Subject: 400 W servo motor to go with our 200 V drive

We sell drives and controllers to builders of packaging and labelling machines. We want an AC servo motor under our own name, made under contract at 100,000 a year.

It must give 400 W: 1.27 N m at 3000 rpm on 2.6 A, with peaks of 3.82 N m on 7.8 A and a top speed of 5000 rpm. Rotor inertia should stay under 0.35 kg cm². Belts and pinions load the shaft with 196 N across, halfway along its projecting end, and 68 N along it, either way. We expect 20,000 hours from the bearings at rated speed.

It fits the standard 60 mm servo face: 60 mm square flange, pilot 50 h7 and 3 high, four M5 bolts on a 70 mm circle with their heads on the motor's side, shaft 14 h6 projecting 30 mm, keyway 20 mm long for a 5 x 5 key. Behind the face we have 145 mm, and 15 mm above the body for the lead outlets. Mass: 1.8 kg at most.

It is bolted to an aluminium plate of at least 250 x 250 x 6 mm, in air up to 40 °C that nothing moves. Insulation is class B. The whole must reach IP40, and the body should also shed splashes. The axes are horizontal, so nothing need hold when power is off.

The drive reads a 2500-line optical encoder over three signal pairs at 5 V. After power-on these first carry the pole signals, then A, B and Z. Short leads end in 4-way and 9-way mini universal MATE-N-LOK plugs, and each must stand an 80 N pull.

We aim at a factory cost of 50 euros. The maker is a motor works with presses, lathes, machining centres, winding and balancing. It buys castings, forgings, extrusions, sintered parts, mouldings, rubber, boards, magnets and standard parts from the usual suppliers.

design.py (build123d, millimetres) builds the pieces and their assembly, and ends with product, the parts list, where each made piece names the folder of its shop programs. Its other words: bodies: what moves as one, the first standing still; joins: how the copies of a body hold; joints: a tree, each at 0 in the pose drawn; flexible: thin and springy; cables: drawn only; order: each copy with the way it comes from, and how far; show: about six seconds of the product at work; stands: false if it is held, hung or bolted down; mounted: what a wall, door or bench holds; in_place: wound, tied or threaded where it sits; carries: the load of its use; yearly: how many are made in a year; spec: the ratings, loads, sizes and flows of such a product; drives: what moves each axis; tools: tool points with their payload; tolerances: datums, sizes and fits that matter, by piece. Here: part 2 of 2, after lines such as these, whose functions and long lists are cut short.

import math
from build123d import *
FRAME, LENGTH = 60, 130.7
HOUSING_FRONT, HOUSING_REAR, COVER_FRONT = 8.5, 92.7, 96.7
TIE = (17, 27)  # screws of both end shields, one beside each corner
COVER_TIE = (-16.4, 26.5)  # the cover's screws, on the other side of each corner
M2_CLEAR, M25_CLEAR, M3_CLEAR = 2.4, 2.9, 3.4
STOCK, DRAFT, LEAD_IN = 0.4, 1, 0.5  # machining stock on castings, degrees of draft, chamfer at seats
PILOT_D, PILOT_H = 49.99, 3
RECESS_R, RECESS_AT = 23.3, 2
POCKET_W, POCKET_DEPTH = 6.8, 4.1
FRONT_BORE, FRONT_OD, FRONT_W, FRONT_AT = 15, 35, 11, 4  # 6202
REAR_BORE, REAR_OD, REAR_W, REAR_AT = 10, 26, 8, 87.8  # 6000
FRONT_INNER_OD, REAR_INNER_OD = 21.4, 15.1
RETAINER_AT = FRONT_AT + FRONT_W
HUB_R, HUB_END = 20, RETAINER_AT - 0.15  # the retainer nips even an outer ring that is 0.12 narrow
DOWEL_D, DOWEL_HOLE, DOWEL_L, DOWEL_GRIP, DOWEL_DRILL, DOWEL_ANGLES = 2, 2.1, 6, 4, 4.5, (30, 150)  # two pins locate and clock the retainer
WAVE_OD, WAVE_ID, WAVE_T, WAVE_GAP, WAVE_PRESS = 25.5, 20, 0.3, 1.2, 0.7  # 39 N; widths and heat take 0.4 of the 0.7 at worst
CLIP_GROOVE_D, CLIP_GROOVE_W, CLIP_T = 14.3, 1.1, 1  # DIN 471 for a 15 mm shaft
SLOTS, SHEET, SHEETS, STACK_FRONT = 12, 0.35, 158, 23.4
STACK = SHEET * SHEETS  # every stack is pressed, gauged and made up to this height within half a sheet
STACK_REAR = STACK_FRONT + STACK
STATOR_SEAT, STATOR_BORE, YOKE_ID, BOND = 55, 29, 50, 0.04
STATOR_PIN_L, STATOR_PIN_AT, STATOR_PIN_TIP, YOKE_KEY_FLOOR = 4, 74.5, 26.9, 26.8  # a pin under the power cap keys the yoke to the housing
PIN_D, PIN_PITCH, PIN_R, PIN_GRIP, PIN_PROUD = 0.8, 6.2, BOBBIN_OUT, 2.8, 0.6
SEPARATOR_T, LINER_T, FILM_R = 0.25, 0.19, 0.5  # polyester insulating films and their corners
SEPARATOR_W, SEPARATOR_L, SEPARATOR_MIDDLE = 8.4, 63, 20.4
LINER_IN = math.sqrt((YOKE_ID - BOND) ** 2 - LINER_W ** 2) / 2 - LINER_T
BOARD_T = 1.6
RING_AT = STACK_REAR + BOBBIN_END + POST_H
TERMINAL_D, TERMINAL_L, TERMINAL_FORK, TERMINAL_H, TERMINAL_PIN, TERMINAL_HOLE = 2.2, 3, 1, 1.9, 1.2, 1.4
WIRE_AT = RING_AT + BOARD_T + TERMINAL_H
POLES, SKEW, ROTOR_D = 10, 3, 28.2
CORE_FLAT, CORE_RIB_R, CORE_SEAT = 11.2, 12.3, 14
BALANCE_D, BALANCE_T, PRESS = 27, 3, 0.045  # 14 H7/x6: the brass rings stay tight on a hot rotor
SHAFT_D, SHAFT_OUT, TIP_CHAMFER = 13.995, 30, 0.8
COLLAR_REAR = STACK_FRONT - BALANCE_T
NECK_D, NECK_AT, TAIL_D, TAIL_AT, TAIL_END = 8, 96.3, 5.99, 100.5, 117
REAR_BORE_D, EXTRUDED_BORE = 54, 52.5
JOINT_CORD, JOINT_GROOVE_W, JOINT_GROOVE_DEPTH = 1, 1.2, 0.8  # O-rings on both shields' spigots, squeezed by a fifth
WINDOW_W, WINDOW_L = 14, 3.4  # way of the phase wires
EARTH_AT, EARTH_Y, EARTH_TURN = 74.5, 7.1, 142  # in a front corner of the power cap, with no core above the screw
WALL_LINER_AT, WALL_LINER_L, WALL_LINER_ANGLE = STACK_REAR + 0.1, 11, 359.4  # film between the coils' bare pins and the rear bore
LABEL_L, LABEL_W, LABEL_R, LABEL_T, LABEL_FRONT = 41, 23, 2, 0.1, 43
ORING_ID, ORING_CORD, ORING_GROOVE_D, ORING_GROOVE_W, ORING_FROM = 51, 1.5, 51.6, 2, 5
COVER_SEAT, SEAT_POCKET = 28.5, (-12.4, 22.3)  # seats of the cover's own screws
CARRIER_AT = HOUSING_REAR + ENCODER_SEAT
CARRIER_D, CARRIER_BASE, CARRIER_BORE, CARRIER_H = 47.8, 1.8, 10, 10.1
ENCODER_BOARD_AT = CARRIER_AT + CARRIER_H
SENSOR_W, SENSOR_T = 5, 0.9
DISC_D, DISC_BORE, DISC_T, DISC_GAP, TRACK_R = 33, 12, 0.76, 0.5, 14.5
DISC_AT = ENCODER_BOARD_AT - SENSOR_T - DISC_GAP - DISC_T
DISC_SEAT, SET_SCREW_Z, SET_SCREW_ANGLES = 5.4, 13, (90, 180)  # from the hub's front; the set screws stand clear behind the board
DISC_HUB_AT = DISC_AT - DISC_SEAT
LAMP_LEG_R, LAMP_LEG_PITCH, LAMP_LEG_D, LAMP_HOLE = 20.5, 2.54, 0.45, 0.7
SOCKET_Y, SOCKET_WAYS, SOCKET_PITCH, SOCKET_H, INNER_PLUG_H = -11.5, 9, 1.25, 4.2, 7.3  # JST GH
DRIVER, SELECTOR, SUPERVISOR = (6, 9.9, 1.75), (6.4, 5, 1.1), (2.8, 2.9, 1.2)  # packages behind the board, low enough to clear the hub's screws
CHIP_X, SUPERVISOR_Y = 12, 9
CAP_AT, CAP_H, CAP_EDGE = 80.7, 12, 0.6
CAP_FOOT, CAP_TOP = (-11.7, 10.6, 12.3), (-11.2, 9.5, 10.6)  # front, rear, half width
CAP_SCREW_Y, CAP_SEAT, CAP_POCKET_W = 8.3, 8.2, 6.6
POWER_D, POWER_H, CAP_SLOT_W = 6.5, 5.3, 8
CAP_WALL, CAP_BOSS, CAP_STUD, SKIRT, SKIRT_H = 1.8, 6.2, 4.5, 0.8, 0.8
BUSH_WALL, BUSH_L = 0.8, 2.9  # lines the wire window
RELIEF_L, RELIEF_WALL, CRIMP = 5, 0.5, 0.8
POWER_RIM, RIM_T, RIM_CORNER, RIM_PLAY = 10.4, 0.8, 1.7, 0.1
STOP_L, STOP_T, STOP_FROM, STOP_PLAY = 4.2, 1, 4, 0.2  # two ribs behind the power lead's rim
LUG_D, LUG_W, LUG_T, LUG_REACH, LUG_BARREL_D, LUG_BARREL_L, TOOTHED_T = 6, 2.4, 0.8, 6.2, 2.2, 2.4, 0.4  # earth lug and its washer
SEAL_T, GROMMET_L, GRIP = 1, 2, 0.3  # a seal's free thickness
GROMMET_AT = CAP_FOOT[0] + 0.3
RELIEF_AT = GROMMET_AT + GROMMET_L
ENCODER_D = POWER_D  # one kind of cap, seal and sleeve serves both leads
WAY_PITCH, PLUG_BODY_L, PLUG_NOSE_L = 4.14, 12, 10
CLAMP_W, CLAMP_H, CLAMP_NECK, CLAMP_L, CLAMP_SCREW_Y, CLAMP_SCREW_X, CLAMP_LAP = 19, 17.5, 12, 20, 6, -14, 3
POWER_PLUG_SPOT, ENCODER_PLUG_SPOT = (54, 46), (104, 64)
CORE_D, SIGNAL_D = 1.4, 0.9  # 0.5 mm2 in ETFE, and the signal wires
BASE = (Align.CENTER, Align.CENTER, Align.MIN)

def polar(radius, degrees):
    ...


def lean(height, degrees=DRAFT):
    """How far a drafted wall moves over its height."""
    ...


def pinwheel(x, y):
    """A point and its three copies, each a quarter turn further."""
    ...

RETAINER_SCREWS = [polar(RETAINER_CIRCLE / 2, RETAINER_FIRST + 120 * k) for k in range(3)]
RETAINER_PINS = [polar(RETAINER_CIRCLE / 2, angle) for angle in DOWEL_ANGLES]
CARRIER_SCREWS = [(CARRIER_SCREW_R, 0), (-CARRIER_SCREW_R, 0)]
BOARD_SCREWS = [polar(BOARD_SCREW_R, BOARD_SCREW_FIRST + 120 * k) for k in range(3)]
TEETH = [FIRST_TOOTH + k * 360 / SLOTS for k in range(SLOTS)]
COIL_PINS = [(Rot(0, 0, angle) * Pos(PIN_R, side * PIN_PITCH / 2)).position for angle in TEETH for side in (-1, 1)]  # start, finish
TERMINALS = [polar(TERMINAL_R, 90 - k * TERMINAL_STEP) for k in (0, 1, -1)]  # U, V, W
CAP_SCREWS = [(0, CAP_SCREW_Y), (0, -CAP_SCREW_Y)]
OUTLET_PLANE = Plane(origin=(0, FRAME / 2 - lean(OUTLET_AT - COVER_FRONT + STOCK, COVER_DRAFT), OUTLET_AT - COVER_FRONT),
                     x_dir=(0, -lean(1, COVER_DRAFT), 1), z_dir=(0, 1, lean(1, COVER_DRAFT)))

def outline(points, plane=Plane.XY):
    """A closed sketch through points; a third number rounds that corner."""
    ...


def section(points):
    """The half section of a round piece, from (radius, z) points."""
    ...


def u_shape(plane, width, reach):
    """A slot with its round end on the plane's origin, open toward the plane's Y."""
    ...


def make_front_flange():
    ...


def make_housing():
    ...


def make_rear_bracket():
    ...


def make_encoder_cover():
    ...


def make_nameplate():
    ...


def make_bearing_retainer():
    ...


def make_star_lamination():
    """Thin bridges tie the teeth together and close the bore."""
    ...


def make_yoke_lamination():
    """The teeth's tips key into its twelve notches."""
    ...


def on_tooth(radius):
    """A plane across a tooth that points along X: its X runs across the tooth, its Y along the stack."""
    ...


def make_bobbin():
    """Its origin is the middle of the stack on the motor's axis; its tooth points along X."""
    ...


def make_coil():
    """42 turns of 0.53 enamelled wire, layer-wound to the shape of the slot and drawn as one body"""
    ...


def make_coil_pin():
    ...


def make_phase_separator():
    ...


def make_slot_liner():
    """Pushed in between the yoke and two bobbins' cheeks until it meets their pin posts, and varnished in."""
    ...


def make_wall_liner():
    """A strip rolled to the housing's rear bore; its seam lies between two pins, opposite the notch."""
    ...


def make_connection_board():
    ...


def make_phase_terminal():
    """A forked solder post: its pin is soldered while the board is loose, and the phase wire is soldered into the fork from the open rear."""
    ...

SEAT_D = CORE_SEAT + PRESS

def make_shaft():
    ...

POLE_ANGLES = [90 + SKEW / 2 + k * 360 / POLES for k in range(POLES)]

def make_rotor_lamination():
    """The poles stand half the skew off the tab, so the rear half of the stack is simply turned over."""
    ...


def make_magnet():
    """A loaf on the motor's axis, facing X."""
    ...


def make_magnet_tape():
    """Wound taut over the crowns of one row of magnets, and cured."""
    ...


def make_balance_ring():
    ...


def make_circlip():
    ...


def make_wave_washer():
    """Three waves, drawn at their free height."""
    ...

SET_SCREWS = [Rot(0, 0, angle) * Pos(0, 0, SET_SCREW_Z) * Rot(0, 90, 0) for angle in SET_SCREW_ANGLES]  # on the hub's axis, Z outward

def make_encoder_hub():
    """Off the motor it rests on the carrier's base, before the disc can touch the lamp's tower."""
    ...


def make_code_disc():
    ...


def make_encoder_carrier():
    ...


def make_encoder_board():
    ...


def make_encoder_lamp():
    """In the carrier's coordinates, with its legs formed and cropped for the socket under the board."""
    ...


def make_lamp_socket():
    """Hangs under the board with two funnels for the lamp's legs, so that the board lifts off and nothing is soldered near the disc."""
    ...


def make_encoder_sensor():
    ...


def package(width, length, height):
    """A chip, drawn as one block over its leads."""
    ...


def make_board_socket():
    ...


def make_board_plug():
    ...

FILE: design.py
# ---------------------------------------------------------------- lead outlets

def cap_block(wall=0):
    """The power cap's skin, or its room inside that wall."""
    (front, rear, half), (top_front, top_rear, top_half) = CAP_FOOT, CAP_TOP
    with BuildPart() as block:
        extrude(outline([(front + wall, 0), (rear - wall, 0), (top_rear - wall, CAP_H), (top_front + wall, CAP_H)], Plane.XZ), amount=half, both=True)
        extrude(outline([(wall - half, 0), (half - wall, 0), (top_half - wall, CAP_H), (wall - top_half, CAP_H)], Plane.YZ), amount=FRAME, both=True, mode=Mode.INTERSECT)
        if wall:
            split(bisect_by=Plane.XY.offset(CAP_H - wall), keep=Keep.BOTTOM)
        fillet(block.edges() - block.edges().group_by(Axis.Z)[0], CAP_EDGE)
    return block.part


def cap_foot(inset):
    front, rear, half = CAP_FOOT
    return outline([(x, y, CAP_EDGE) for x, y in ((front + inset, inset - half), (rear - inset, inset - half), (rear - inset, half - inset), (front + inset, half - inset))])


def at_cap_screws(z, width):
    """Two slots round the cap's screws, open to its sides."""
    return [u_shape(Plane(origin=(x, y, z), x_dir=(y, 0, 0)), width, CAP_H).face() for x, y in CAP_SCREWS]


def lead_slot(width, start, length):
    """The arch in which the power lead's grommet stands; its flanks open downward."""
    flare = lean(POWER_H, 3)
    with BuildPart() as arch:
        with BuildSketch(Plane.YZ.offset(start)):
            with BuildLine():
                Polyline((width / 2, POWER_H), (width / 2 + flare, 0), (-width / 2 - flare, 0), (-width / 2, POWER_H))
                ThreePointArc((-width / 2, POWER_H), (0, POWER_H + width / 2), (width / 2, POWER_H))
            make_face()
        extrude(amount=length)
    return arch.part


def power_cap_room():
    """All that the power cap leaves free from below."""
    with BuildPart() as room:
        add(cap_block(CAP_WALL))
        extrude(at_cap_screws(CAP_SEAT - CAP_WALL + 0.2, CAP_POCKET_W + 2.4), amount=CAP_H, taper=-5, mode=Mode.SUBTRACT)
        extrude(at_cap_screws(0, CAP_BOSS), amount=CAP_SEAT, taper=-DRAFT, mode=Mode.SUBTRACT)
        land = RELIEF_AT - STOP_PLAY
        with BuildSketch(Plane.XY.offset(SKIRT_H)):  # a pull on the lead draws the sleeve's rim against this land
            with Locations((land, 0)):
                Rectangle(CAP_WALL, POWER_RIM + 2 * STOP_T, align=(Align.MAX, Align.CENTER))
        extrude(amount=CAP_H, taper=-DRAFT / 2, mode=Mode.SUBTRACT)
        with BuildSketch(Plane.XY.offset(SKIRT_H)):  # the rim stands between the housing and this slot in the roof, and cannot turn
            with Locations((land, 0)):
                Rectangle(RIM_T + 2 * STOP_PLAY, POWER_RIM + 2 * STOP_PLAY, align=(Align.MIN, Align.CENTER))
        extrude(amount=POWER_H + POWER_RIM / 2 + RIM_PLAY - SKIRT_H, taper=DRAFT / 2)
        with BuildSketch(Plane.XY.offset(STOP_FROM)):
            with Locations((RELIEF_AT + RIM_T + STOP_PLAY + STOP_L / 2, 0)):
                with GridLocations(1, POWER_D - CRIMP + 2 * (RELIEF_WALL + STOP_PLAY) + STOP_T, 1, 2):
                    RectangleRounded(STOP_L, STOP_T, 0.2)
        extrude(amount=CAP_H - STOP_FROM, taper=-DRAFT / 2, mode=Mode.SUBTRACT)
        extrude(cap_foot(SKIRT + 0.1), amount=SKIRT_H)
        with Locations(*CAP_SCREWS):  # the screws clamp through these feet, not through the gasket
            Cylinder(CAP_STUD / 2, SKIRT_H, align=BASE, mode=Mode.SUBTRACT)
        add(lead_slot(CAP_SLOT_W, CAP_FOOT[0] - 1, RELIEF_AT - CAP_FOOT[0] + 1))
        with BuildSketch():
            with Locations(*CAP_SCREWS):
                Circle(M25_CLEAR / 2 + lean(CAP_SEAT, 0.5))
        extrude(amount=CAP_SEAT, taper=0.5)
    return room.part


def make_power_cap():
    with BuildPart() as cap:
        add(cap_block())
        extrude(at_cap_screws(CAP_SEAT, CAP_POCKET_W), amount=CAP_H - CAP_SEAT + 1, taper=-8, mode=Mode.SUBTRACT)
        add(power_cap_room(), mode=Mode.SUBTRACT)
    return cap.part


def power_seal_bore(reach=1):
    with BuildPart() as bore:
        with BuildSketch(Plane.YZ.offset(CAP_FOOT[0] - reach)):
            with Locations((0, POWER_H)):
                Circle((POWER_D - GRIP) / 2)
        extrude(amount=reach + RELIEF_AT - CAP_FOOT[0])
    return bore.part


def window_outline(z, inset):
    with BuildSketch(Plane.XY.offset(z)) as sketch:
        with Locations((WIRE_AT - CAP_AT, 0)):
            SlotOverall(WINDOW_W - 2 * inset, WINDOW_L - 2 * inset, rotation=90)
    return sketch.sketch


def make_power_seal():
    """A gasket under the cap's rim, a grommet round the lead and a bush for the phase wires, drawn free; the cap squeezes it."""
    window = WIRE_AT - CAP_AT
    with BuildPart() as seal:
        with BuildSketch():
            add(cap_foot(SKIRT + 0.2))
            with Locations((RELIEF_AT, 0)):
                Rectangle(window - WINDOW_L / 2 - 0.2 - RELIEF_AT, POWER_RIM + 2 * RIM_PLAY, align=(Align.MIN, Align.CENTER), mode=Mode.SUBTRACT)
            with Locations(Pos(EARTH_AT - CAP_AT, EARTH_Y) * Rot(0, 0, EARTH_TURN)):  # room for the earth lug
                Circle(LUG_D / 2 + 0.1, mode=Mode.SUBTRACT)
                Rectangle(LUG_D, LUG_W + 0.4, align=(Align.MAX, Align.CENTER), mode=Mode.SUBTRACT)
            with Locations(*CAP_SCREWS):
                Circle(CAP_STUD / 2 + 0.05, mode=Mode.SUBTRACT)
        extrude(amount=SEAL_T)
        add(lead_slot(CAP_SLOT_W + GRIP, GROMMET_AT, GROMMET_L))
        add(power_seal_bore(), mode=Mode.SUBTRACT)
        extrude(window_outline(0, 0), amount=-BUSH_L)
        extrude(window_outline(SEAL_T, BUSH_WALL), amount=-BUSH_L - SEAL_T, mode=Mode.SUBTRACT)
    return seal.part


def strain_relief(lead, rim):
    """A sleeve as it is crimped into a lead's jacket, with its square rim."""
    bore = (lead - CRIMP) / 2
    with BuildPart() as sleeve:
        with BuildSketch():
            RectangleRounded(rim, rim, RIM_CORNER)
        extrude(amount=RIM_T)
        for flats, mode in ((bore + RELIEF_WALL, Mode.ADD), (bore, Mode.SUBTRACT)):
            with BuildSketch():
                RegularPolygon(flats, 6, major_radius=False)
            extrude(amount=RELIEF_L, mode=mode)
    return sleeve.part


def make_earth_lug():
    """Its barrel points along -X."""
    with BuildPart() as lug:
        with BuildSketch():
            Circle(LUG_D / 2)
            Rectangle(LUG_REACH, LUG_W, align=(Align.MAX, Align.CENTER))
            Circle(1.6, mode=Mode.SUBTRACT)
        extrude(amount=LUG_T)
        with BuildSketch(Plane.YZ.offset(-LUG_REACH)):
            with Locations((0, LUG_BARREL_D / 2)):
                Circle(LUG_BARREL_D / 2)
        extrude(amount=LUG_BARREL_L)
    return lug.part


def make_toothed_washer():
    with BuildPart() as washer:
        with BuildSketch():
            Circle(3)
            Circle(1.6, mode=Mode.SUBTRACT)
            with PolarLocations(3, 8):
                Rectangle(1.4, 0.9, mode=Mode.SUBTRACT)
        extrude(amount=TOOTHED_T)
    return washer.part


def plug_width(rows):
    return rows * WAY_PITCH + 1.5


def plug(rows):
    """A latching plug of rows x rows ways along X, with its wire side on x = 0."""
    width = plug_width(rows)
    with BuildPart() as housing:
        Box(PLUG_BODY_L, width, width, align=(Align.MIN, Align.CENTER, Align.CENTER))
        Box(1, width + 2, width, align=(Align.MIN, Align.CENTER, Align.CENTER))
        with BuildSketch(Plane.YZ.offset(PLUG_BODY_L)):
            with GridLocations(WAY_PITCH, WAY_PITCH, rows, rows):
                add(outline([(-1.8, -1.8), (1.8, -1.8), (1.8, 0.9), (0.9, 1.8), (-1.8, 1.8)]))  # one corner keys each way
                Circle(1.1, mode=Mode.SUBTRACT)
        extrude(amount=PLUG_NOSE_L)
        latch = [(4.5, 2.2), (8, 1.4), (8, 0), (10, 0), (10, 1.4), (16, 1.4), (16, 0.4), (18.5, 1.6), (18.5, 2.6), (8, 2.6), (4.5, 3.4)]
        extrude(outline([(x, width / 2 + z) for x, z in latch], Plane.XZ), amount=2, both=True)
    return housing.part


def make_power_plug():
    return plug(2)


def make_encoder_plug():
    return plug(3)


def make_clamp_half():
    """The upper of two like shells, which grip the encoder plug's rim and the lead's jacket."""
    width, back = plug_width(3), CLAMP_LAP - CLAMP_L
    with BuildPart() as half:
        extrude(outline([(back, 0), (CLAMP_LAP, 0), (CLAMP_LAP, CLAMP_H / 2), (-3, CLAMP_H / 2), (-9, CLAMP_NECK / 2), (back, CLAMP_NECK / 2)], Plane.XZ),
                amount=CLAMP_W / 2, both=True)
        extrude(outline([(-10, 0), (CLAMP_LAP, 0), (CLAMP_LAP, width / 2), (-3, width / 2), (-10, ENCODER_D / 2 + 0.5)], Plane.XZ),
                amount=width / 2, both=True, mode=Mode.SUBTRACT)
        Box(1, width + 2, width, align=(Align.MIN, Align.CENTER, Align.CENTER), mode=Mode.SUBTRACT)
        with BuildSketch(Plane.YZ):
            Circle((ENCODER_D - GRIP) / 2)
        extrude(amount=back, mode=Mode.SUBTRACT)
        with Locations((CLAMP_SCREW_X, CLAMP_SCREW_Y, CLAMP_NECK / 2)):
            CounterBoreHole(M25_CLEAR / 2, 2.7, 2)
        with Locations((CLAMP_SCREW_X, -CLAMP_SCREW_Y)):
            Hole(M25_CLEAR / 2)
        with BuildSketch(Plane.XY.offset(CLAMP_NECK / 2)):
            with Locations((CLAMP_SCREW_X, -CLAMP_SCREW_Y)):
                RegularPolygon(2.55, 6, major_radius=False)
        extrude(amount=-2, mode=Mode.SUBTRACT)
    return half.part


# ---------------------------------------------------------------- standard parts

def shank(d, length):
    return [(0, -length), (0.38 * d, -length), (d / 2, 0.12 * d - length), (d / 2, 0)]


def cap_screw(length):
    """ISO 4762, M3."""
    with BuildPart() as screw:
        revolve(section([*shank(3, length), (2.75, 0), (2.75, 3, 0.3), (0, 3)]), Axis.Z)
        with BuildSketch(Plane.XY.offset(3)):
            RegularPolygon(1.25, 6, major_radius=False)
        extrude(amount=-1.65, mode=Mode.SUBTRACT)
    return screw.part


def pan_screw(d, length, head, height):
    """ISO 7045, or a tapping screw with the same head."""
    with BuildPart() as screw:
        revolve(section([*shank(d, length), (head / 2, 0), (head / 2, height, 0.55 * height), (0, height)]), Axis.Z)
        with BuildSketch(Plane.XY.offset(height)):
            Rectangle(0.55 * head, 0.14 * head)
            Rectangle(0.14 * head, 0.55 * head)
        extrude(amount=-0.6 * height, mode=Mode.SUBTRACT)
    return screw.part


def make_set_screw():
    """ISO 4026, M3 x 3."""
    with BuildPart() as screw:
        revolve(section([*shank(3, 3), (0, 0)]), Axis.Z)
        with BuildSketch():
            RegularPolygon(0.75, 6, major_radius=False)
        extrude(amount=-1.2, mode=Mode.SUBTRACT)
    return screw.part


def spring_pin(length):
    """ISO 8752, as it sits in its hole."""
    with BuildPart() as pin:
        Cylinder(DOWEL_D / 2, length, align=BASE)
        chamfer(pin.edges().filter_by(GeomType.CIRCLE), 0.2)
        Hole(DOWEL_D / 2 - 0.4)
        Box(DOWEL_D, 0.2, length, align=(Align.MIN, Align.CENTER, Align.MIN), mode=Mode.SUBTRACT)
    return pin.part


def make_nut():
    """ISO 4032, M2.5."""
    with BuildPart() as nut:
        with BuildSketch():
            RegularPolygon(2.5, 6, major_radius=False)
            Circle(2.5 / 2, mode=Mode.SUBTRACT)
        extrude(amount=2)
    return nut.part


def bearing_rings(bore, inner_od, outside, width):
    def parting(play):
        r = inner_od / 2 + play
        return [(r, 0), (r, 0.35 * width - play), (r + 0.4, 0.35 * width - play), (r + 0.4, 0.65 * width + play), (r, 0.65 * width + play), (r, width)]
    with BuildPart() as inner:
        revolve(section([(bore / 2, 0), *parting(0), (bore / 2, width)]), Axis.Z)
    with BuildPart() as outer:
        revolve(section([*parting(0.03), (outside / 2 - 0.3, width), (outside / 2, width - 0.3), (outside / 2, 0.3), (outside / 2 - 0.3, 0)]), Axis.Z)
    return inner.part, outer.part


def o_ring(bore, cord):
    with BuildPart() as seal:
        Torus((bore + cord) / 2, cord / 2)
    return seal.part


# ---------------------------------------------------------------- places

MOTOR = Plane(origin=(0, 0, FRAME / 2), x_dir=(0, 1, 0), z_dir=(1, 0, 0)).location
POWER_CAP = Pos(CAP_AT, 0, FRAME)
OUTLET = MOTOR * Pos(0, 0, COVER_FRONT) * OUTLET_PLANE.location
ENCODER_CAP = OUTLET * Rot(0, 0, -90)  # its lead leaves sideways, clear of the first cap
CAPS = [POWER_CAP, ENCODER_CAP]
EARTH = Pos(EARTH_AT, EARTH_Y, FRAME) * Rot(0, 0, EARTH_TURN)
POWER_PLUG = Pos(*POWER_PLUG_SPOT, plug_width(2) / 2) * Rot(0, 0, 180)
ENCODER_PLUG = Pos(*ENCODER_PLUG_SPOT, CLAMP_H / 2) * Rot(0, 0, 180)
OVER = Rot(180, 0, 0)
STACK_MIDDLE = STACK_FRONT + STACK / 2
SOCKET_AT = ENCODER_BOARD_AT + BOARD_T


def station(z, x=0, y=0, turn=0):
    return MOTOR * Pos(x, y, z) * Rot(0, 0, turn)


def rotor_sheet(k):
    """The rear half of the stack lies turned over."""
    return station(STACK_FRONT + k * SHEET) if k < SHEETS / 2 else station(STACK_FRONT + (k + 1) * SHEET) * Rot(0, 180, 0)


MAGNETS = [(STACK_MIDDLE + (row - 0.5) * STACK / 2, angle - row * SKEW) for row in (0, 1) for angle in POLE_ANGLES]
SEPARATORS = [angle + 180 / SLOTS for angle in TEETH]

if __name__ == "__main__":
    star, yoke, rotor_lamination = make_star_lamination(), make_yoke_lamination(), make_rotor_lamination()
    bobbin, coil, coil_pin, separator = make_bobbin(), make_coil(), make_coil_pin(), make_phase_separator()
    magnet, balance_ring, terminal, clamp_half, nut = make_magnet(), make_balance_ring(), make_phase_terminal(), make_clamp_half(), make_nut()
    tape, shield_screw, cover_screw = make_magnet_tape(), cap_screw(10), cap_screw(40)
    liner, retainer_pin, set_screw = make_slot_liner(), spring_pin(DOWEL_L), make_set_screw()
    retainer_screw, carrier_screw, supervisor = pan_screw(2, 16, 4, 1.6), pan_screw(2, 6, 4, 1.6), package(*SUPERVISOR)
    power_cap, power_seal, lead_clamp = make_power_cap(), make_power_seal(), strain_relief(POWER_D, POWER_RIM)
    power_cap_screw, clamp_screw, board_screw = pan_screw(2.5, 12, 5, 2.1), pan_screw(2.5, 10, 5, 2.1), pan_screw(2.2, 6.5, 4.2, 1.8)
    front_inner, front_outer = bearing_rings(FRONT_BORE, FRONT_INNER_OD, FRONT_OD, FRONT_W)
    rear_inner, rear_outer = bearing_rings(REAR_BORE, REAR_INNER_OD, REAR_OD, REAR_W)
    clamp_sides = [ENCODER_PLUG, ENCODER_PLUG * OVER]
    assembly = Compound(children=[
        station(HOUSING_FRONT) * make_housing(),  # Housing-1
        station(0) * make_front_flange(),  # Front flange-1
        station(HOUSING_REAR) * make_rear_bracket(),  # Rear bracket-1
        station(COVER_FRONT) * make_encoder_cover(),  # Encoder cover-1
        Pos(LABEL_FRONT + LABEL_L / 2, -FRAME / 2, FRAME / 2) * Rot(90, 0, 0) * make_nameplate(),  # Nameplate-1
        *[station(POCKET_DEPTH, x, y) * OVER * shield_screw for x, y in pinwheel(*TIE)],  # Shield screw
        *[station(COVER_FRONT, x, y) * shield_screw for x, y in pinwheel(*TIE)],  # Shield screw
        *[station(COVER_FRONT + COVER_SEAT, x, y) * cover_screw for x, y in pinwheel(*COVER_TIE)],  # Cover screw
        station(HOUSING_REAR + ORING_FROM + ORING_GROOVE_W / 2) * o_ring(ORING_ID, ORING_CORD),  # Cover O-ring-1
        station(HOUSING_FRONT + JOINT_GROOVE_DEPTH / 2) * o_ring(STATOR_SEAT, JOINT_CORD),  # Flange O-ring-1
        station(HOUSING_REAR - JOINT_GROOVE_DEPTH / 2) * o_ring(REAR_BORE_D, JOINT_CORD),  # Bracket O-ring-1
        station(STATOR_PIN_AT, 0, STATOR_PIN_TIP) * Rot(-90, 0, 90) * spring_pin(STATOR_PIN_L),  # Stator pin-1
        *[station(STACK_FRONT + k * SHEET) * star for k in range(SHEETS)],  # Star lamination
        *[station(STACK_FRONT + k * SHEET) * yoke for k in range(SHEETS)],  # Yoke lamination
        *[station(STACK_MIDDLE, turn=angle) * bobbin for angle in TEETH],  # Bobbin
        *[station(STACK_MIDDLE, turn=angle) * coil for angle in TEETH],  # Stator coil
        *[station(RING_AT - PIN_GRIP, pin.X, pin.Y) * coil_pin for pin in COIL_PINS],  # Coil pin

        *[station(STACK_MIDDLE, turn=angle) * Pos(SEPARATOR_MIDDLE, SEPARATOR_T / 2) * Rot(90, 0, 0) * separator for angle in SEPARATORS],  # Phase separator
        *[station(STACK_MIDDLE, turn=angle) * on_tooth(LINER_IN).location * liner for angle in SEPARATORS],  # Slot liner
        station(WALL_LINER_AT, turn=90 - WALL_LINER_ANGLE / 2) * make_wall_liner(),  # Wall liner-1
        station(RING_AT) * make_connection_board(),  # Connection board-1
        *[station(RING_AT + BOARD_T, x, y) * terminal for x, y in TERMINALS],  # Phase terminal
        station(0) * make_shaft(),  # Shaft-1
        *[rotor_sheet(k) * rotor_lamination for k in range(SHEETS)],  # Rotor lamination
        *[station(z, turn=angle) * magnet for z, angle in MAGNETS],  # Rotor magnet
        *[station(z, turn=angle) * tape for z, angle in MAGNETS[::POLES]],  # Magnet tape
        *[station(z) * balance_ring for z in (COLLAR_REAR, STACK_REAR)],  # Balance ring
        station(FRONT_AT) * front_inner,  # Front bearing inner-1
        station(FRONT_AT) * front_outer,  # Front bearing outer-1
        station(REAR_AT) * rear_inner,  # Rear bearing inner-1
        station(REAR_AT) * rear_outer,  # Rear bearing outer-1
        station(FRONT_AT - CLIP_T) * make_circlip(),  # Circlip-1
        station(REAR_AT + REAR_W - WAVE_PRESS / 2) * make_wave_washer(),  # Wave washer-1
        station(RETAINER_AT) * make_bearing_retainer(),  # Bearing retainer-1
        *[station(HUB_END - DOWEL_GRIP, x, y) * retainer_pin for x, y in RETAINER_PINS],  # Retainer pin
        *[station(RECESS_AT, x, y, 45) * OVER * retainer_screw for x, y in RETAINER_SCREWS],  # Retainer screw
        station(CARRIER_AT) * make_encoder_carrier(),  # Encoder carrier-1
        station(CARRIER_AT) * make_encoder_lamp(),  # Encoder lamp-1
        *[station(CARRIER_AT + CARRIER_BASE, x, y) * carrier_screw for x, y in CARRIER_SCREWS],  # Carrier screw
        station(DISC_HUB_AT) * make_encoder_hub(),  # Encoder hub-1
        station(DISC_AT) * make_code_disc(),  # Code disc-1
        *[station(DISC_HUB_AT) * place * Pos(0, 0, TAIL_D / 2 + 3) * set_screw for place in SET_SCREWS],  # Hub screw
        station(ENCODER_BOARD_AT) * make_encoder_board(),  # Encoder board-1
        station(ENCODER_BOARD_AT - SENSOR_T, 0, TRACK_R) * make_encoder_sensor(),  # Encoder sensor-1
        station(ENCODER_BOARD_AT, 0, LAMP_LEG_R) * make_lamp_socket(),  # Lamp socket-1
        station(SOCKET_AT, CHIP_X) * package(*DRIVER),  # Line driver-1
        station(SOCKET_AT, -CHIP_X) * package(*SELECTOR),  # Selector-1
        *[station(SOCKET_AT, x, SUPERVISOR_Y) * supervisor for x in (CHIP_X, -CHIP_X)],  # Supervisor
        station(SOCKET_AT, 0, SOCKET_Y) * make_board_socket(),  # Board socket-1
        station(SOCKET_AT, 0, SOCKET_Y) * make_board_plug(),  # Board plug-1
        *[station(SOCKET_AT, x, y) * board_screw for x, y in BOARD_SCREWS],  # Board screw
        *[place * power_cap for place in CAPS],  # Power cap
        *[place * power_seal for place in CAPS],  # Power seal
        *[place * Pos(x, y, CAP_SEAT) * power_cap_screw for place in CAPS for x, y in CAP_SCREWS],  # Power cap screw
        *[place * Pos(RELIEF_AT, 0, POWER_H) * Rot(0, 90, 0) * lead_clamp for place in CAPS],  # Power lead clamp
        EARTH * make_toothed_washer(),  # Toothed washer-1
        EARTH * Pos(0, 0, TOOTHED_T) * make_earth_lug(),  # Earth lug-1
        EARTH * Pos(0, 0, TOOTHED_T + LUG_T) * pan_screw(3, 4, 5.6, 2.4),  # Earth screw-1
        POWER_PLUG * make_power_plug(),  # Power plug-1
        ENCODER_PLUG * make_encoder_plug(),  # Encoder plug-1
        *[side * clamp_half for side in clamp_sides],  # Plug clamp
        *[side * Pos(CLAMP_SCREW_X, CLAMP_SCREW_Y, CLAMP_NECK / 2 - 2) * clamp_screw for side in clamp_sides],  # Clamp screw
        *[side * Pos(CLAMP_SCREW_X, -CLAMP_SCREW_Y, CLAMP_NECK / 2 - 2) * nut for side in clamp_sides],  # Clamp nut
    ])


# ---------------------------------------------------------------- leads

def way(place, point, heading):
    """A point of a cable and its heading, given in the coordinates of a place."""
    start, ahead = (place * Pos(point)).position, (place * Pos(Vector(point) + Vector(heading))).position
    return ["frame", list(start), list((ahead - start).normalized())]


def run(*points):
    return [way(Location(), point, heading) for point, heading in points]


def laid(lead, y, z):
    """The way of a core inside a lead's jacket, off its middle, from the lead's far end to its start."""
    side, points = Vector(0, 1, 0), []
    for body, point, heading in lead:
        heading = Vector(heading)
        side = (side - heading * side.dot(heading)).normalized()
        points.insert(0, [body, list(Vector(point) + side * y + side.cross(heading) * z), list(-heading)])
    return points


AHEAD, UP, DOWN = (1, 0, 0), (0, 0, 1), (0, 0, -1)
JACKET_END, STRIPPED, LAY = RELIEF_AT + RELIEF_L + 1, 14, 1.3  # in the cap, past the sleeve; bare cores at the plug; cores from the lead's middle
POWER_LEAD = [
    way(POWER_CAP, (JACKET_END, 0, POWER_H), (-1, 0, 0)), way(POWER_CAP, (CAP_FOOT[0], 0, POWER_H), (-1, 0, 0)),
    *run(((53, 0, 73), (-3, 0, 3)), ((42, 0, 99), (-0.05, 0, 1))),
    *run(((61, 23, 129), (2, 2.4, 0)), ((81, 47, 98), (0, 0, -1)), ((89, 47, 64), (0.55, 0, -1)), ((104, 46, 31), (0, 0, -1))),
    way(POWER_PLUG, (-STRIPPED - 9, 0, 0), AHEAD), way(POWER_PLUG, (-STRIPPED, 0, 0), AHEAD),
]
ENCODER_LEAD = [  # flat across the body, then down beside it
    way(ENCODER_CAP, (JACKET_END, 0, POWER_H), (-1, 0, 0)), way(ENCODER_CAP, (CAP_FOOT[0], 0, POWER_H), (-1, 0, 0)),
    *run(((117.1, 32, 64.8), (0, 1, 0)), ((147, 61, 64), (1, 0, 0)), ((175, 63, 36), (0, 0, -1)), ((147, 64, 9), (-1, 0, 0))),
    way(ENCODER_PLUG, (CLAMP_LAP - CLAMP_L, 0, 0), AHEAD), way(ENCODER_PLUG, (0, 0, 0), AHEAD),
]
CORE_COLOURS = ["red", "white", "black", "green"]  # U, V, W, earth
CORE_LAY = [(0, -LAY), (LAY, 0), (-LAY, 0), (0, LAY)]
CORE_WAYS = [(1, -1), (-1, -1), (1, 1), (-1, 1)]
CORE_BEND = 3 * CORE_D
DROP = WIRE_AT - CAP_AT  # where the phase wires go down through the window
PHASE_WIRES = [[
    way(POWER_CAP, (JACKET_END, y, POWER_H + z), AHEAD), way(POWER_CAP, (DROP - CORE_BEND - 0.1, 0.74 * x, POWER_H + z), (1, 0.08 * x, 0)),
    way(POWER_CAP, (DROP, x, POWER_H + z - CORE_BEND - 0.1), DOWN), way(MOTOR, (x, row + TERMINAL_D / 2, WIRE_AT), (0, -1, 0)),
] for (x, row), (y, z) in zip(TERMINALS, CORE_LAY)]
# The earth core runs a loop of 25 mm to a lug 6 mm away. A lead that slips draws the phases taut after 3 mm, the earth after 18
EARTH_LOOP = [((-0.1, 0.1, 7.9), (1, 0.1, 1.14)), ((3.2, 0.7, 9.4), (1, 0.17, 0)), ((7.4, 1.7, 5.3), (0, 0.13, -1)),
              ((3.2, 2.3, 1.2), (-1, 0.03, 0)), ((1.3, 2.4, 1.3), (-1, 0.08, 0.08))]
EARTH_WIRE = [way(POWER_CAP, (JACKET_END, 0, POWER_H + LAY), AHEAD), *[way(POWER_CAP, point, heading) for point, heading in EARTH_LOOP],
              way(EARTH, (-LUG_REACH, 0, TOOTHED_T + LUG_BARREL_D / 2), AHEAD)]
POWER_CORES = [[  # each runs unbroken from its pin in the plug, through the jacket, to its terminal
    way(POWER_PLUG, (0, u * WAY_PITCH / 2, v * WAY_PITCH / 2), (-1, 0, 0)), *laid(POWER_LEAD[1:], y, z), *wire,
] for (u, v), (y, z), wire in zip(CORE_WAYS, CORE_LAY, [*PHASE_WIRES, EARTH_WIRE])]
SIGNAL_COLOURS = ["red", "black", "blue", "dark blue", "green", "dark green", "yellow", "orange", "grey"]  # 5 V, 0 V, pairs A, B and Z, screen
# (y, z, heading) from the top of the board plug: a loop, 5 mm clear of the hub, with slack to plug in while the cover is 35 mm off
LOOP_R = 3
SIGNAL_LOOP = [(21, 4.5, (0, -1, 0)), (-5, 3 * LOOP_R, (0, -1, 0)), (-5 - LOOP_R, 2 * LOOP_R, DOWN), (-5, LOOP_R, (0, 1, 0)), (-LOOP_R, LOOP_R, (0, 1, 0)), (0, 0, DOWN)]
SIGNAL_BEND = 3 * SIGNAL_D
# (side, height) in the jacket, three by three, and the place in the row that passes the window and enters the plug
SIGNAL_LAY = [((k // 3 - 1) * 1.2, POWER_H + (k % 3 - 1) * 1.2, (k - 4) * SOCKET_PITCH) for k in range(SOCKET_WAYS)]
SIGNAL_WIRES = [[
    way(ENCODER_CAP, (JACKET_END, side, high), AHEAD), way(ENCODER_CAP, (DROP - SIGNAL_BEND - 0.1, 0.74 * row, high), (1, 0.08 * row, 0)),
    way(ENCODER_CAP, (DROP, row, high - SIGNAL_BEND - 0.1), DOWN), way(ENCODER_CAP, (DROP, row, -5), DOWN),
    *[way(MOTOR, (row, SOCKET_Y + y, SOCKET_AT + INNER_PLUG_H + z), heading) for y, z, heading in SIGNAL_LOOP],
] for side, high, row in SIGNAL_LAY]


# ---------------------------------------------------------------- product

def copies(name, count, first=1):
    return [f"{name}-{k}" for k in range(first, first + count)]


def put(names, side, travel):
    return {"put": [names] if isinstance(names, str) else names, "from": list(side), "travel": travel}


def outward(angle):
    return (0, *polar(1, angle))


def stack(name):
    sheets = copies(name, SHEETS)
    return {"group": name, "steps": [{"put": sheets[:1]}, *[put(sheet, REAR, 2) for sheet in sheets[1:]]]}


def seams(name, join):
    sheets = copies(name, SHEETS)
    return [[a, b, join] for a, b in zip(sheets, sheets[1:])]


def made(folder, material, finish, **more):
    return {"folder": folder, "material": material, "finish": finish, **more}


FRONT, REAR = (-1, 0, 0), (1, 0, 0)
OUTLET_UP = tuple((OUTLET * Pos(UP)).position - OUTLET.position)
BOBBINS, COILS, PINS = copies("Bobbin", SLOTS), copies("Stator coil", SLOTS), copies("Coil pin", 2 * SLOTS)
ROTOR_SHEETS, ROTOR_MAGNETS = copies("Rotor lamination", SHEETS), copies("Rotor magnet", 2 * POLES)
LINERS, HUB_SCREWS, RETAINER_DOWELS = copies("Slot liner", SLOTS), copies("Hub screw", 2), copies("Retainer pin", 2)
ELECTRICAL_STEEL = "electrical steel M270-35A"  # fully annealed
FRONT_BEARING, REAR_BEARING = {"bought": "BEARING 6202"}, {"bought": "BEARING 6000"}

product = {
    "name": "AC servo motor, 400 W, 60 mm frame",
    "yearly": 100000,
    "pieces": {
        "Housing": made("housing", "aluminium 6063-T6", "#232326 paint"),
        # Painted black all over, then turned bright on its face and pilot; its edges and boss stay black
        "Front flange": made("front_flange", "aluminium A380", "aluminium", inside="black paint"),
        "Rear bracket": made("rear_bracket", "aluminium A380", "black paint"),
        "Encoder cover": made("encoder_cover", "aluminium A380", "black paint"),
        "Nameplate": made("nameplate", "PET", "white plastic"),
        "Bearing retainer": made("bearing_retainer", "steel DC01", "zinc steel"),
        "Star lamination": made("star_lamination", ELECTRICAL_STEEL, "steel"),
        "Yoke lamination": made("yoke_lamination", ELECTRICAL_STEEL, "steel"),
        "Rotor lamination": made("rotor_lamination", ELECTRICAL_STEEL, "steel"),
        "Bobbin": made("bobbin", "PBT-GF30 V0", "#e6dfc8 plastic"),
        "Phase separator": made("phase_separator", "PET", "white plastic"),
        "Slot liner": made("slot_liner", "PET", "white plastic"),
        "Wall liner": made("wall_liner", "PET", "white plastic"),
        "Connection board": made("connection_board", "FR4", "green plastic"),
        "Shaft": made("shaft", "steel C45", "steel"),
        "Balance ring": made("balance_ring", "brass C360", "brass"),
        "Encoder hub": made("encoder_hub", "brass C360", "brass"),
        "Encoder carrier": made("encoder_carrier", "PPS-GF40", "black plastic"),
        "Encoder board": made("encoder_board", "FR4", "green plastic"),
        "Power cap": made("power_cap", "PBT-GF30 V0", "#2a2a2c plastic"),
        "Power seal": made("power_seal", "rubber NBR", "black rubber"),
        "Stator coil": {"bought": "enamelled copper wire 0.53 mm, grade 1, class F, 5.6 m (42 turns, 0.44 ohm, 2.6 A)", "material": "copper", "finish": "copper", "grams": 11.2},
        "Coil pin": {"bought": "tinned bronze terminal pin 0.8 x 5, necked for insert moulding", "material": "phosphor bronze", "finish": "tin"},
        "Phase terminal": {"bought": "bifurcated solder terminal 2.2 x 3 for 0.5 mm2, 10 A", "material": "brass C260", "finish": "tin"},
        "Rotor magnet": {"bought": "NdFeB N48SH loaf magnet 27.4 x 6.8 x 2.8, nickel plated", "material": "neodymium", "finish": "nickel", "grams": 3.7},
        "Magnet tape": {"bought": "resin-impregnated glass banding tape 0.1 mm", "material": "glass fibre", "finish": "#d8cf9e plastic", "grams": 0.45},
        "Front bearing inner": FRONT_BEARING, "Front bearing outer": FRONT_BEARING,
        "Rear bearing inner": REAR_BEARING, "Rear bearing outer": REAR_BEARING,
        "Circlip": {"bought": "circlip DIN 471 15 x 1", "material": "spring steel", "finish": "blackened steel", "flexible": True},
        "Wave washer": {"bought": "bearing preload wave washer 25.5 x 20 x 0.3, 1.9 high, 39 N at 1.2", "material": "spring steel", "finish": "blackened steel", "flexible": True},
        "Code disc": {"bought": "chrome-on-glass code disc 33 x 12 x 0.76, 2500 lines, index and 10-pole tracks", "material": "glass", "finish": "clear", "grams": 1.5},
        "Encoder lamp": {"bought": "infrared LED 850 nm 20 mA, TO-46 with lens", "material": "steel", "finish": "gold", "grams": 0.3},
        "Encoder sensor": {"bought": "photodiode array iC-PT3325 with reticle, 5 V, QFN 5 x 5", "material": "glass", "finish": "black plastic", "grams": 0.1},
        "Line driver": {"bought": "quad RS-422 line driver with enable, 5 V, 125 C, SOIC-16", "material": "FR4", "finish": "black plastic", "grams": 0.15},
        "Selector": {"bought": "quad 2-input selector 74HC157, 5 V, 125 C, TSSOP-16", "material": "FR4", "finish": "black plastic", "grams": 0.06},
        "Supervisor": {"bought": "supply supervisor, 5 V, delay set by a capacitor, 125 C, SOT-23-6", "material": "FR4", "finish": "black plastic", "grams": 0.02},
        "Lamp socket": {"bought": "2-way turned-pin socket strip, 2.54 pitch, for pins of 0.4 to 0.56, 1 A", "material": "PBT-GF30", "finish": "black plastic"},
        "Board socket": {"bought": "JST GH 9-way top-entry header, 1 A", "material": "PA6", "finish": "#e6dfc8 plastic"},
        "Board plug": {"bought": "JST GH 9-way plug with contacts, 1 A", "material": "PA6", "finish": "white plastic"},
        "Power plug": {"bought": "mini universal MATE-N-LOK 4-way plug with pins, 600 V 9 A", "material": "PA6", "finish": "white plastic", "grams": 2.5},
        "Encoder plug": {"bought": "mini universal MATE-N-LOK 9-way plug with pins", "material": "PA6", "finish": "white plastic", "grams": 4.5},
        "Plug clamp": {"bought": "strain relief half shell for the 9-way plug", "material": "PA6", "finish": "white plastic"},
        "Power lead clamp": {"bought": "square-flanged crimp sleeve, strain relief for a 6.5 mm cable", "material": "brass C260", "finish": "tin"},
        "Earth lug": {"bought": "crimp ring terminal M3, 0.5 mm2", "material": "copper", "finish": "tin"},
        "Toothed washer": {"bought": "toothed lock washer DIN 6797 A 3.2", "material": "spring steel", "finish": "zinc steel"},
        "Cover O-ring": {"bought": "ORING 51x1.5", "material": "rubber NBR"},
        "Flange O-ring": {"bought": "ORING 55x1", "material": "rubber NBR"},
        "Bracket O-ring": {"bought": "ORING 54x1", "material": "rubber NBR"},
        "Stator pin": {"bought": "spring pin ISO 8752 2 x 4", "material": "spring steel", "finish": "blackened steel"},
        "Retainer pin": {"bought": "spring pin ISO 8752 2 x 6", "material": "spring steel", "finish": "blackened steel"},
        "Shield screw": {"bought": "ISO4762 M3x10", "finish": "blackened steel"},
        "Cover screw": {"bought": "ISO4762 M3x40", "finish": "blackened steel"},
        "Hub screw": {"bought": "ISO4026 M3x3", "finish": "blackened steel"},
        "Retainer screw": {"bought": "ISO7045 M2x16", "finish": "blackened steel"},
        "Carrier screw": {"bought": "ISO7045 M2x6"},
        "Board screw": {"bought": "TAPPING 2.2x6.5"},
        "Power cap screw": {"bought": "ISO7045 M2.5x12", "finish": "blackened steel"},
        "Earth screw": {"bought": "ISO7045 M3x4"},
        "Clamp screw": {"bought": "ISO7045 M2.5x10"},
        "Clamp nut": {"bought": "ISO4032 M2.5"},
    },
    "bodies": {
        "frame": ["Housing-1"],
        "rotor": ["Shaft-1", *ROTOR_SHEETS, *ROTOR_MAGNETS, *copies("Magnet tape", 2), *copies("Balance ring", 2), "Front bearing inner-1",
                  "Rear bearing inner-1", "Circlip-1", "Encoder hub-1", "Code disc-1", *HUB_SCREWS],
    },
    "joins": [
        # Dots of epoxy, cured while a stack is pressed to height; no weld shorts the coated sheets
        *seams("Star lamination", "glue"), *seams("Yoke lamination", "glue"), *seams("Rotor lamination", "glue"),
        *[[sheet, "Housing-1", "glue"] for sheet in copies("Yoke lamination", SHEETS)],  # cured hot, so that the warm housing never pulls away
        *[[f"Star lamination-{k}", f"Yoke lamination-{k}", "glue"] for k in (1, SHEETS // 2, SHEETS)],
        *[[bobbin, f"Star lamination-{SHEETS}", "glue"] for bobbin in BOBBINS],
        *[[coil, bobbin, "linked"] for coil, bobbin in zip(COILS, BOBBINS)],
        *[[strip, coil, "glue"] for strip, coil in zip(copies("Phase separator", SLOTS), COILS)],
        *[[liner_, bobbin, "glue"] for liner_, bobbin in zip(LINERS, BOBBINS)],
        ["Wall liner-1", "Housing-1", "glue"],  # self-adhesive
        ["Stator pin-1", "Housing-1", "press"], *[[pin, "Front flange-1", "press"] for pin in RETAINER_DOWELS],
        *[[BOBBINS[k // 2], pin, "overmould"] for k, pin in enumerate(PINS)],
        *[[pin, COILS[k // 2], "solder"] for k, pin in enumerate(PINS)],
        *[[pin, "Connection board-1", "solder"] for pin in PINS + copies("Phase terminal", 3)],
        *[[ring_, "Shaft-1", "press"] for ring_ in [*copies("Balance ring", 2), "Front bearing inner-1", "Rear bearing inner-1"]],  # put on hot, but for the rear ring, which meets the bonded core
        *[[ROTOR_SHEETS[k], "Shaft-1", "glue"] for k in (0, SHEETS // 2 - 1, SHEETS // 2, -1)],
        *[[magnet_, f"Magnet tape-{k // POLES + 1}", "glue"] for k, magnet_ in enumerate(ROTOR_MAGNETS)],
        ["Circlip-1", "Shaft-1", "snap"],
        ["Code disc-1", "Encoder hub-1", "glue"],
        ["Encoder lamp-1", "Encoder carrier-1", "glue"],
        *[[part, "Encoder board-1", "solder"] for part in ("Lamp socket-1", "Encoder sensor-1", "Board socket-1", "Line driver-1", "Selector-1", *copies("Supervisor", 2))],
        ["Board plug-1", "Board socket-1", "snap"],
        # Thread locker holds the hub's screws once the encoder is set. It also holds the other screws in metal, but for the earth screw,
        # and seals the four tapped holes of the power caps
        *[[screw, "Encoder hub-1", "glue"] for screw in HUB_SCREWS],
        ["Nameplate-1", "Housing-1", "glue"],
    ],
    "joints": [{"name": "shaft", "type": "hinge", "on": "frame", "moves": "rotor", "at": [0, 0, FRAME / 2], "axis": [1, 0, 0]}],
    # 168 turns and 1.75 ohm a phase; rated torque at 2.6 A, peak at 7.8 A; 3000 rpm rated, 5000 at most
    "drives": [{"joint": "shaft", "by": ["Stator coil-1", "Rotor magnet-1"], "rated": 1.27, "peak": 3.82, "speed": 30000, "brake": False}],
    "tools": [{"on": "Shaft-1", "at": [-SHAFT_OUT / 2, 0, FRAME / 2], "payload_kg": 20}],
    # Rails, both from a servo drive in a cabinet of its own, which also holds the fuses, the current limit and the stop circuit:
    #   U, V, W: 200 V, 2.6 A rated, 7.8 A peak; 4-way plug, power lead (4 x 0.5 mm2), terminals, connection board, twelve coils in star
    #   earth: pin 4 of that plug, green-yellow core, lug on its own screw in a bare spot of the housing
    #   5 V, 0.15 A: 9-way plug, encoder lead, board plug, encoder board; lamp, sensor, supervisors, selector and line driver
    #   pairs A, B and Z (after power-on first open, then U, V and W) return by the same lead to the drive's encoder input; there is no brake or fan
    "cables": [
        {"d": POWER_D, "finish": "black rubber", "through": POWER_LEAD},
        {"d": ENCODER_D, "finish": "black rubber", "through": ENCODER_LEAD},
        *[{"d": CORE_D, "finish": f"{colour} plastic", "through": wire} for colour, wire in zip(CORE_COLOURS, POWER_CORES)],
        *[{"d": SIGNAL_D, "finish": f"{colour} plastic", "through": wire} for colour, wire in zip(SIGNAL_COLOURS, SIGNAL_WIRES)],
    ],
    "order": [
        stack("Star lamination"), stack("Yoke lamination"),
        *[{"group": f"pole {k + 1}", "steps": [
            {"put": PINS[2 * k:2 * k + 2]}, {"put": [BOBBINS[k]], "in_place": "poured"}, {"put": [COILS[k]], "in_place": "wound"},
        ]} for k in range(SLOTS)],
        # The terminals' pins are soldered while both faces of the board are open
        {"group": "connection board", "steps": [{"put": ["Connection board-1"]}, put(copies("Phase terminal", 3), REAR, 5)]},
        {"group": "stator", "steps": [
            {"put": ["@Star lamination"]},
            *[put(f"@pole {k + 1}", outward(angle), 12) for k, angle in enumerate(TEETH)],
            *[put(f"Phase separator-{k + 1}", outward(angle), 12) for k, angle in enumerate(SEPARATORS)],
            put("@Yoke lamination", FRONT, 65), put(LINERS, FRONT, 65), put("@connection board", REAR, 6),
        ]},
        stack("Rotor lamination"),
        {"group": "front shield", "steps": [{"put": ["Front flange-1"]}, put(RETAINER_DOWELS, REAR, 6), put("Flange O-ring-1", REAR, 10)]},
        {"group": "rotor", "steps": [
            {"put": ["Shaft-1"]}, put("Balance ring-1", REAR, 92), put("@Rotor lamination", REAR, 90), put("Balance ring-2", REAR, 35),
            *[put(name, outward(angle), 6) for name, (z, angle) in zip(ROTOR_MAGNETS, MAGNETS)],
            *[{"put": [name], "in_place": "wound"} for name in copies("Magnet tape", 2)],
            put("Bearing retainer-1", FRONT, 50), put(["Front bearing inner-1", "Front bearing outer-1"], FRONT, 50), put("Circlip-1", FRONT, 38),
            put(["Rear bearing inner-1", "Rear bearing outer-1"], REAR, 25),
            # A gripper holds the retainer by its ears until the flange's two pins have entered it
            put("@front shield", FRONT, 50), put(copies("Retainer screw", 3), FRONT, 25),
        ]},
        {"group": "rear shield", "steps": [{"put": ["Rear bracket-1"]}, put("Wave washer-1", FRONT, 14), put("Cover O-ring-1", REAR, 8), put("Bracket O-ring-1", FRONT, 8)]},
        {"group": "carrier", "steps": [{"put": ["Encoder carrier-1"]}, put("Encoder lamp-1", FRONT, 15)]},
        {"group": "disc", "steps": [{"put": ["Encoder hub-1"]}, put("Code disc-1", REAR, 12)]},
        {"group": "encoder board", "steps": [
            {"put": ["Encoder board-1"]}, put("Encoder sensor-1", FRONT, 4), put("Lamp socket-1", FRONT, 4), put("Board socket-1", REAR, 4),
            put("Line driver-1", REAR, 4), put("Selector-1", REAR, 4), put(copies("Supervisor", 2), REAR, 4),
        ]},
        {"group": "encoder", "steps": [{"put": ["@carrier"]}, put("@disc", REAR, 12), put("@encoder board", REAR, 14), put(copies("Board screw", 3), REAR, 12)]},
        {"group": "cover", "steps": [  # the encoder lead's wires go through it before the contacts are loaded into the board plug
            {"put": ["Encoder cover-1"]}, put("Power seal-2", OUTLET_UP, 12), put("Power lead clamp-2", OUTLET_UP, 12),
            put("Power cap-2", OUTLET_UP, 15), put(copies("Power cap screw", 2, 3), OUTLET_UP, 18),
        ]},
        {"put": ["Housing-1"]}, put("Stator pin-1", UP, 5),
        put("@stator", FRONT, 85), put("Wall liner-1", REAR, 15),
        # Seal, sleeve and lug come ready on the power lead; its phase wires drop through the window into the terminals' forks
        put("Power seal-1", UP, 12), put("Power lead clamp-1", UP, 12),
        put("Toothed washer-1", UP, 5), put("Earth lug-1", UP, 5), put("Earth screw-1", UP, 8),
        put("Power cap-1", UP, 15), put(copies("Power cap screw", 2), UP, 18),
        put("@rear shield", REAR, 10), put(copies("Shield screw", 4, 5), REAR, 16),
        put("@rotor", FRONT, 105), put(copies("Shield screw", 4), FRONT, 16),
        # A ring gauge between hub and board centres the encoder while its two screws are tightened
        put("@encoder", REAR, 22), put(copies("Carrier screw", 2), REAR, 18), put("Board plug-1", REAR, 8),
        # With the encoder powered and the rotor locked by direct current, the hub is turned by its free end until U switches,
        # drawn back against a 0.5 feeler between disc and sensor, and clamped
        *[put(screw, outward(angle), 5) for screw, angle in zip(HUB_SCREWS, SET_SCREW_ANGLES)],
        put("@cover", REAR, 25), put(copies("Cover screw", 4), REAR, 48),
        put("Nameplate-1", (0, -1, 0), 5),
        {"group": "encoder plug", "steps": [
            {"put": ["Encoder plug-1"]}, put("Plug clamp-1", UP, 12), put("Plug clamp-2", DOWN, 12),
            put("Clamp nut-1", UP, 8), put("Clamp nut-2", DOWN, 8), put("Clamp screw-1", UP, 16), put("Clamp screw-2", DOWN, 16),
        ]},
        put("@encoder plug", UP, 20), put("Power plug-1", UP, 20),
    ],
    "show": [{"move": {"shaft": 90}, "seconds": 0.7}, {"move": {"shaft": 180}, "seconds": 0.7}, {"move": {"shaft": 270}, "seconds": 0.7},
             {"move": {"shaft": 1080}, "seconds": 2, "steady": True}, {"move": {"shaft": 0}, "seconds": 2.4}],
    "stands": False, "mounted": ["Front flange-1"],
    "carries": [{"on": ["Shaft-1"], "newtons": 196}],
    "tolerances": {  # the faces that the host machine fits: pilot 50 h7, shaft end 14 h6; and the balance rings' fit, 14 H7/x6
        "Front flange": {"features": [{"at": [PILOT_D / 2, 0, -PILOT_H / 2], "size": [-0.015, 0.01], "ra": 1.6}]},
        "Shaft": {"features": [{"at": [SHAFT_D / 2, 0, -SHAFT_OUT / 2], "size": [-0.006, 0.005], "ra": 0.8},
                               {"at": [SEAT_D / 2, 0, STACK_MIDDLE], "size": [-0.005, 0.006], "ra": 0.8}]},
        "Balance ring": {"features": [{"at": [CORE_SEAT / 2, 0, BALANCE_T / 2], "size": "H7", "ra": 1.6}]},
    },
    "spec": {
        "grams": 1600, "volts": 200, "watts": 400, "ip": 40,
        "mates": [["Front flange-1", "PCD 70"]],
        "loads": [{"on": "Shaft-1", "newtons": 68, "way": [1, 0, 0], "at": [-SHAFT_OUT, 0, FRAME / 2]}, {"joint": "shaft", "newton_metres": 3.82}],
    },
}
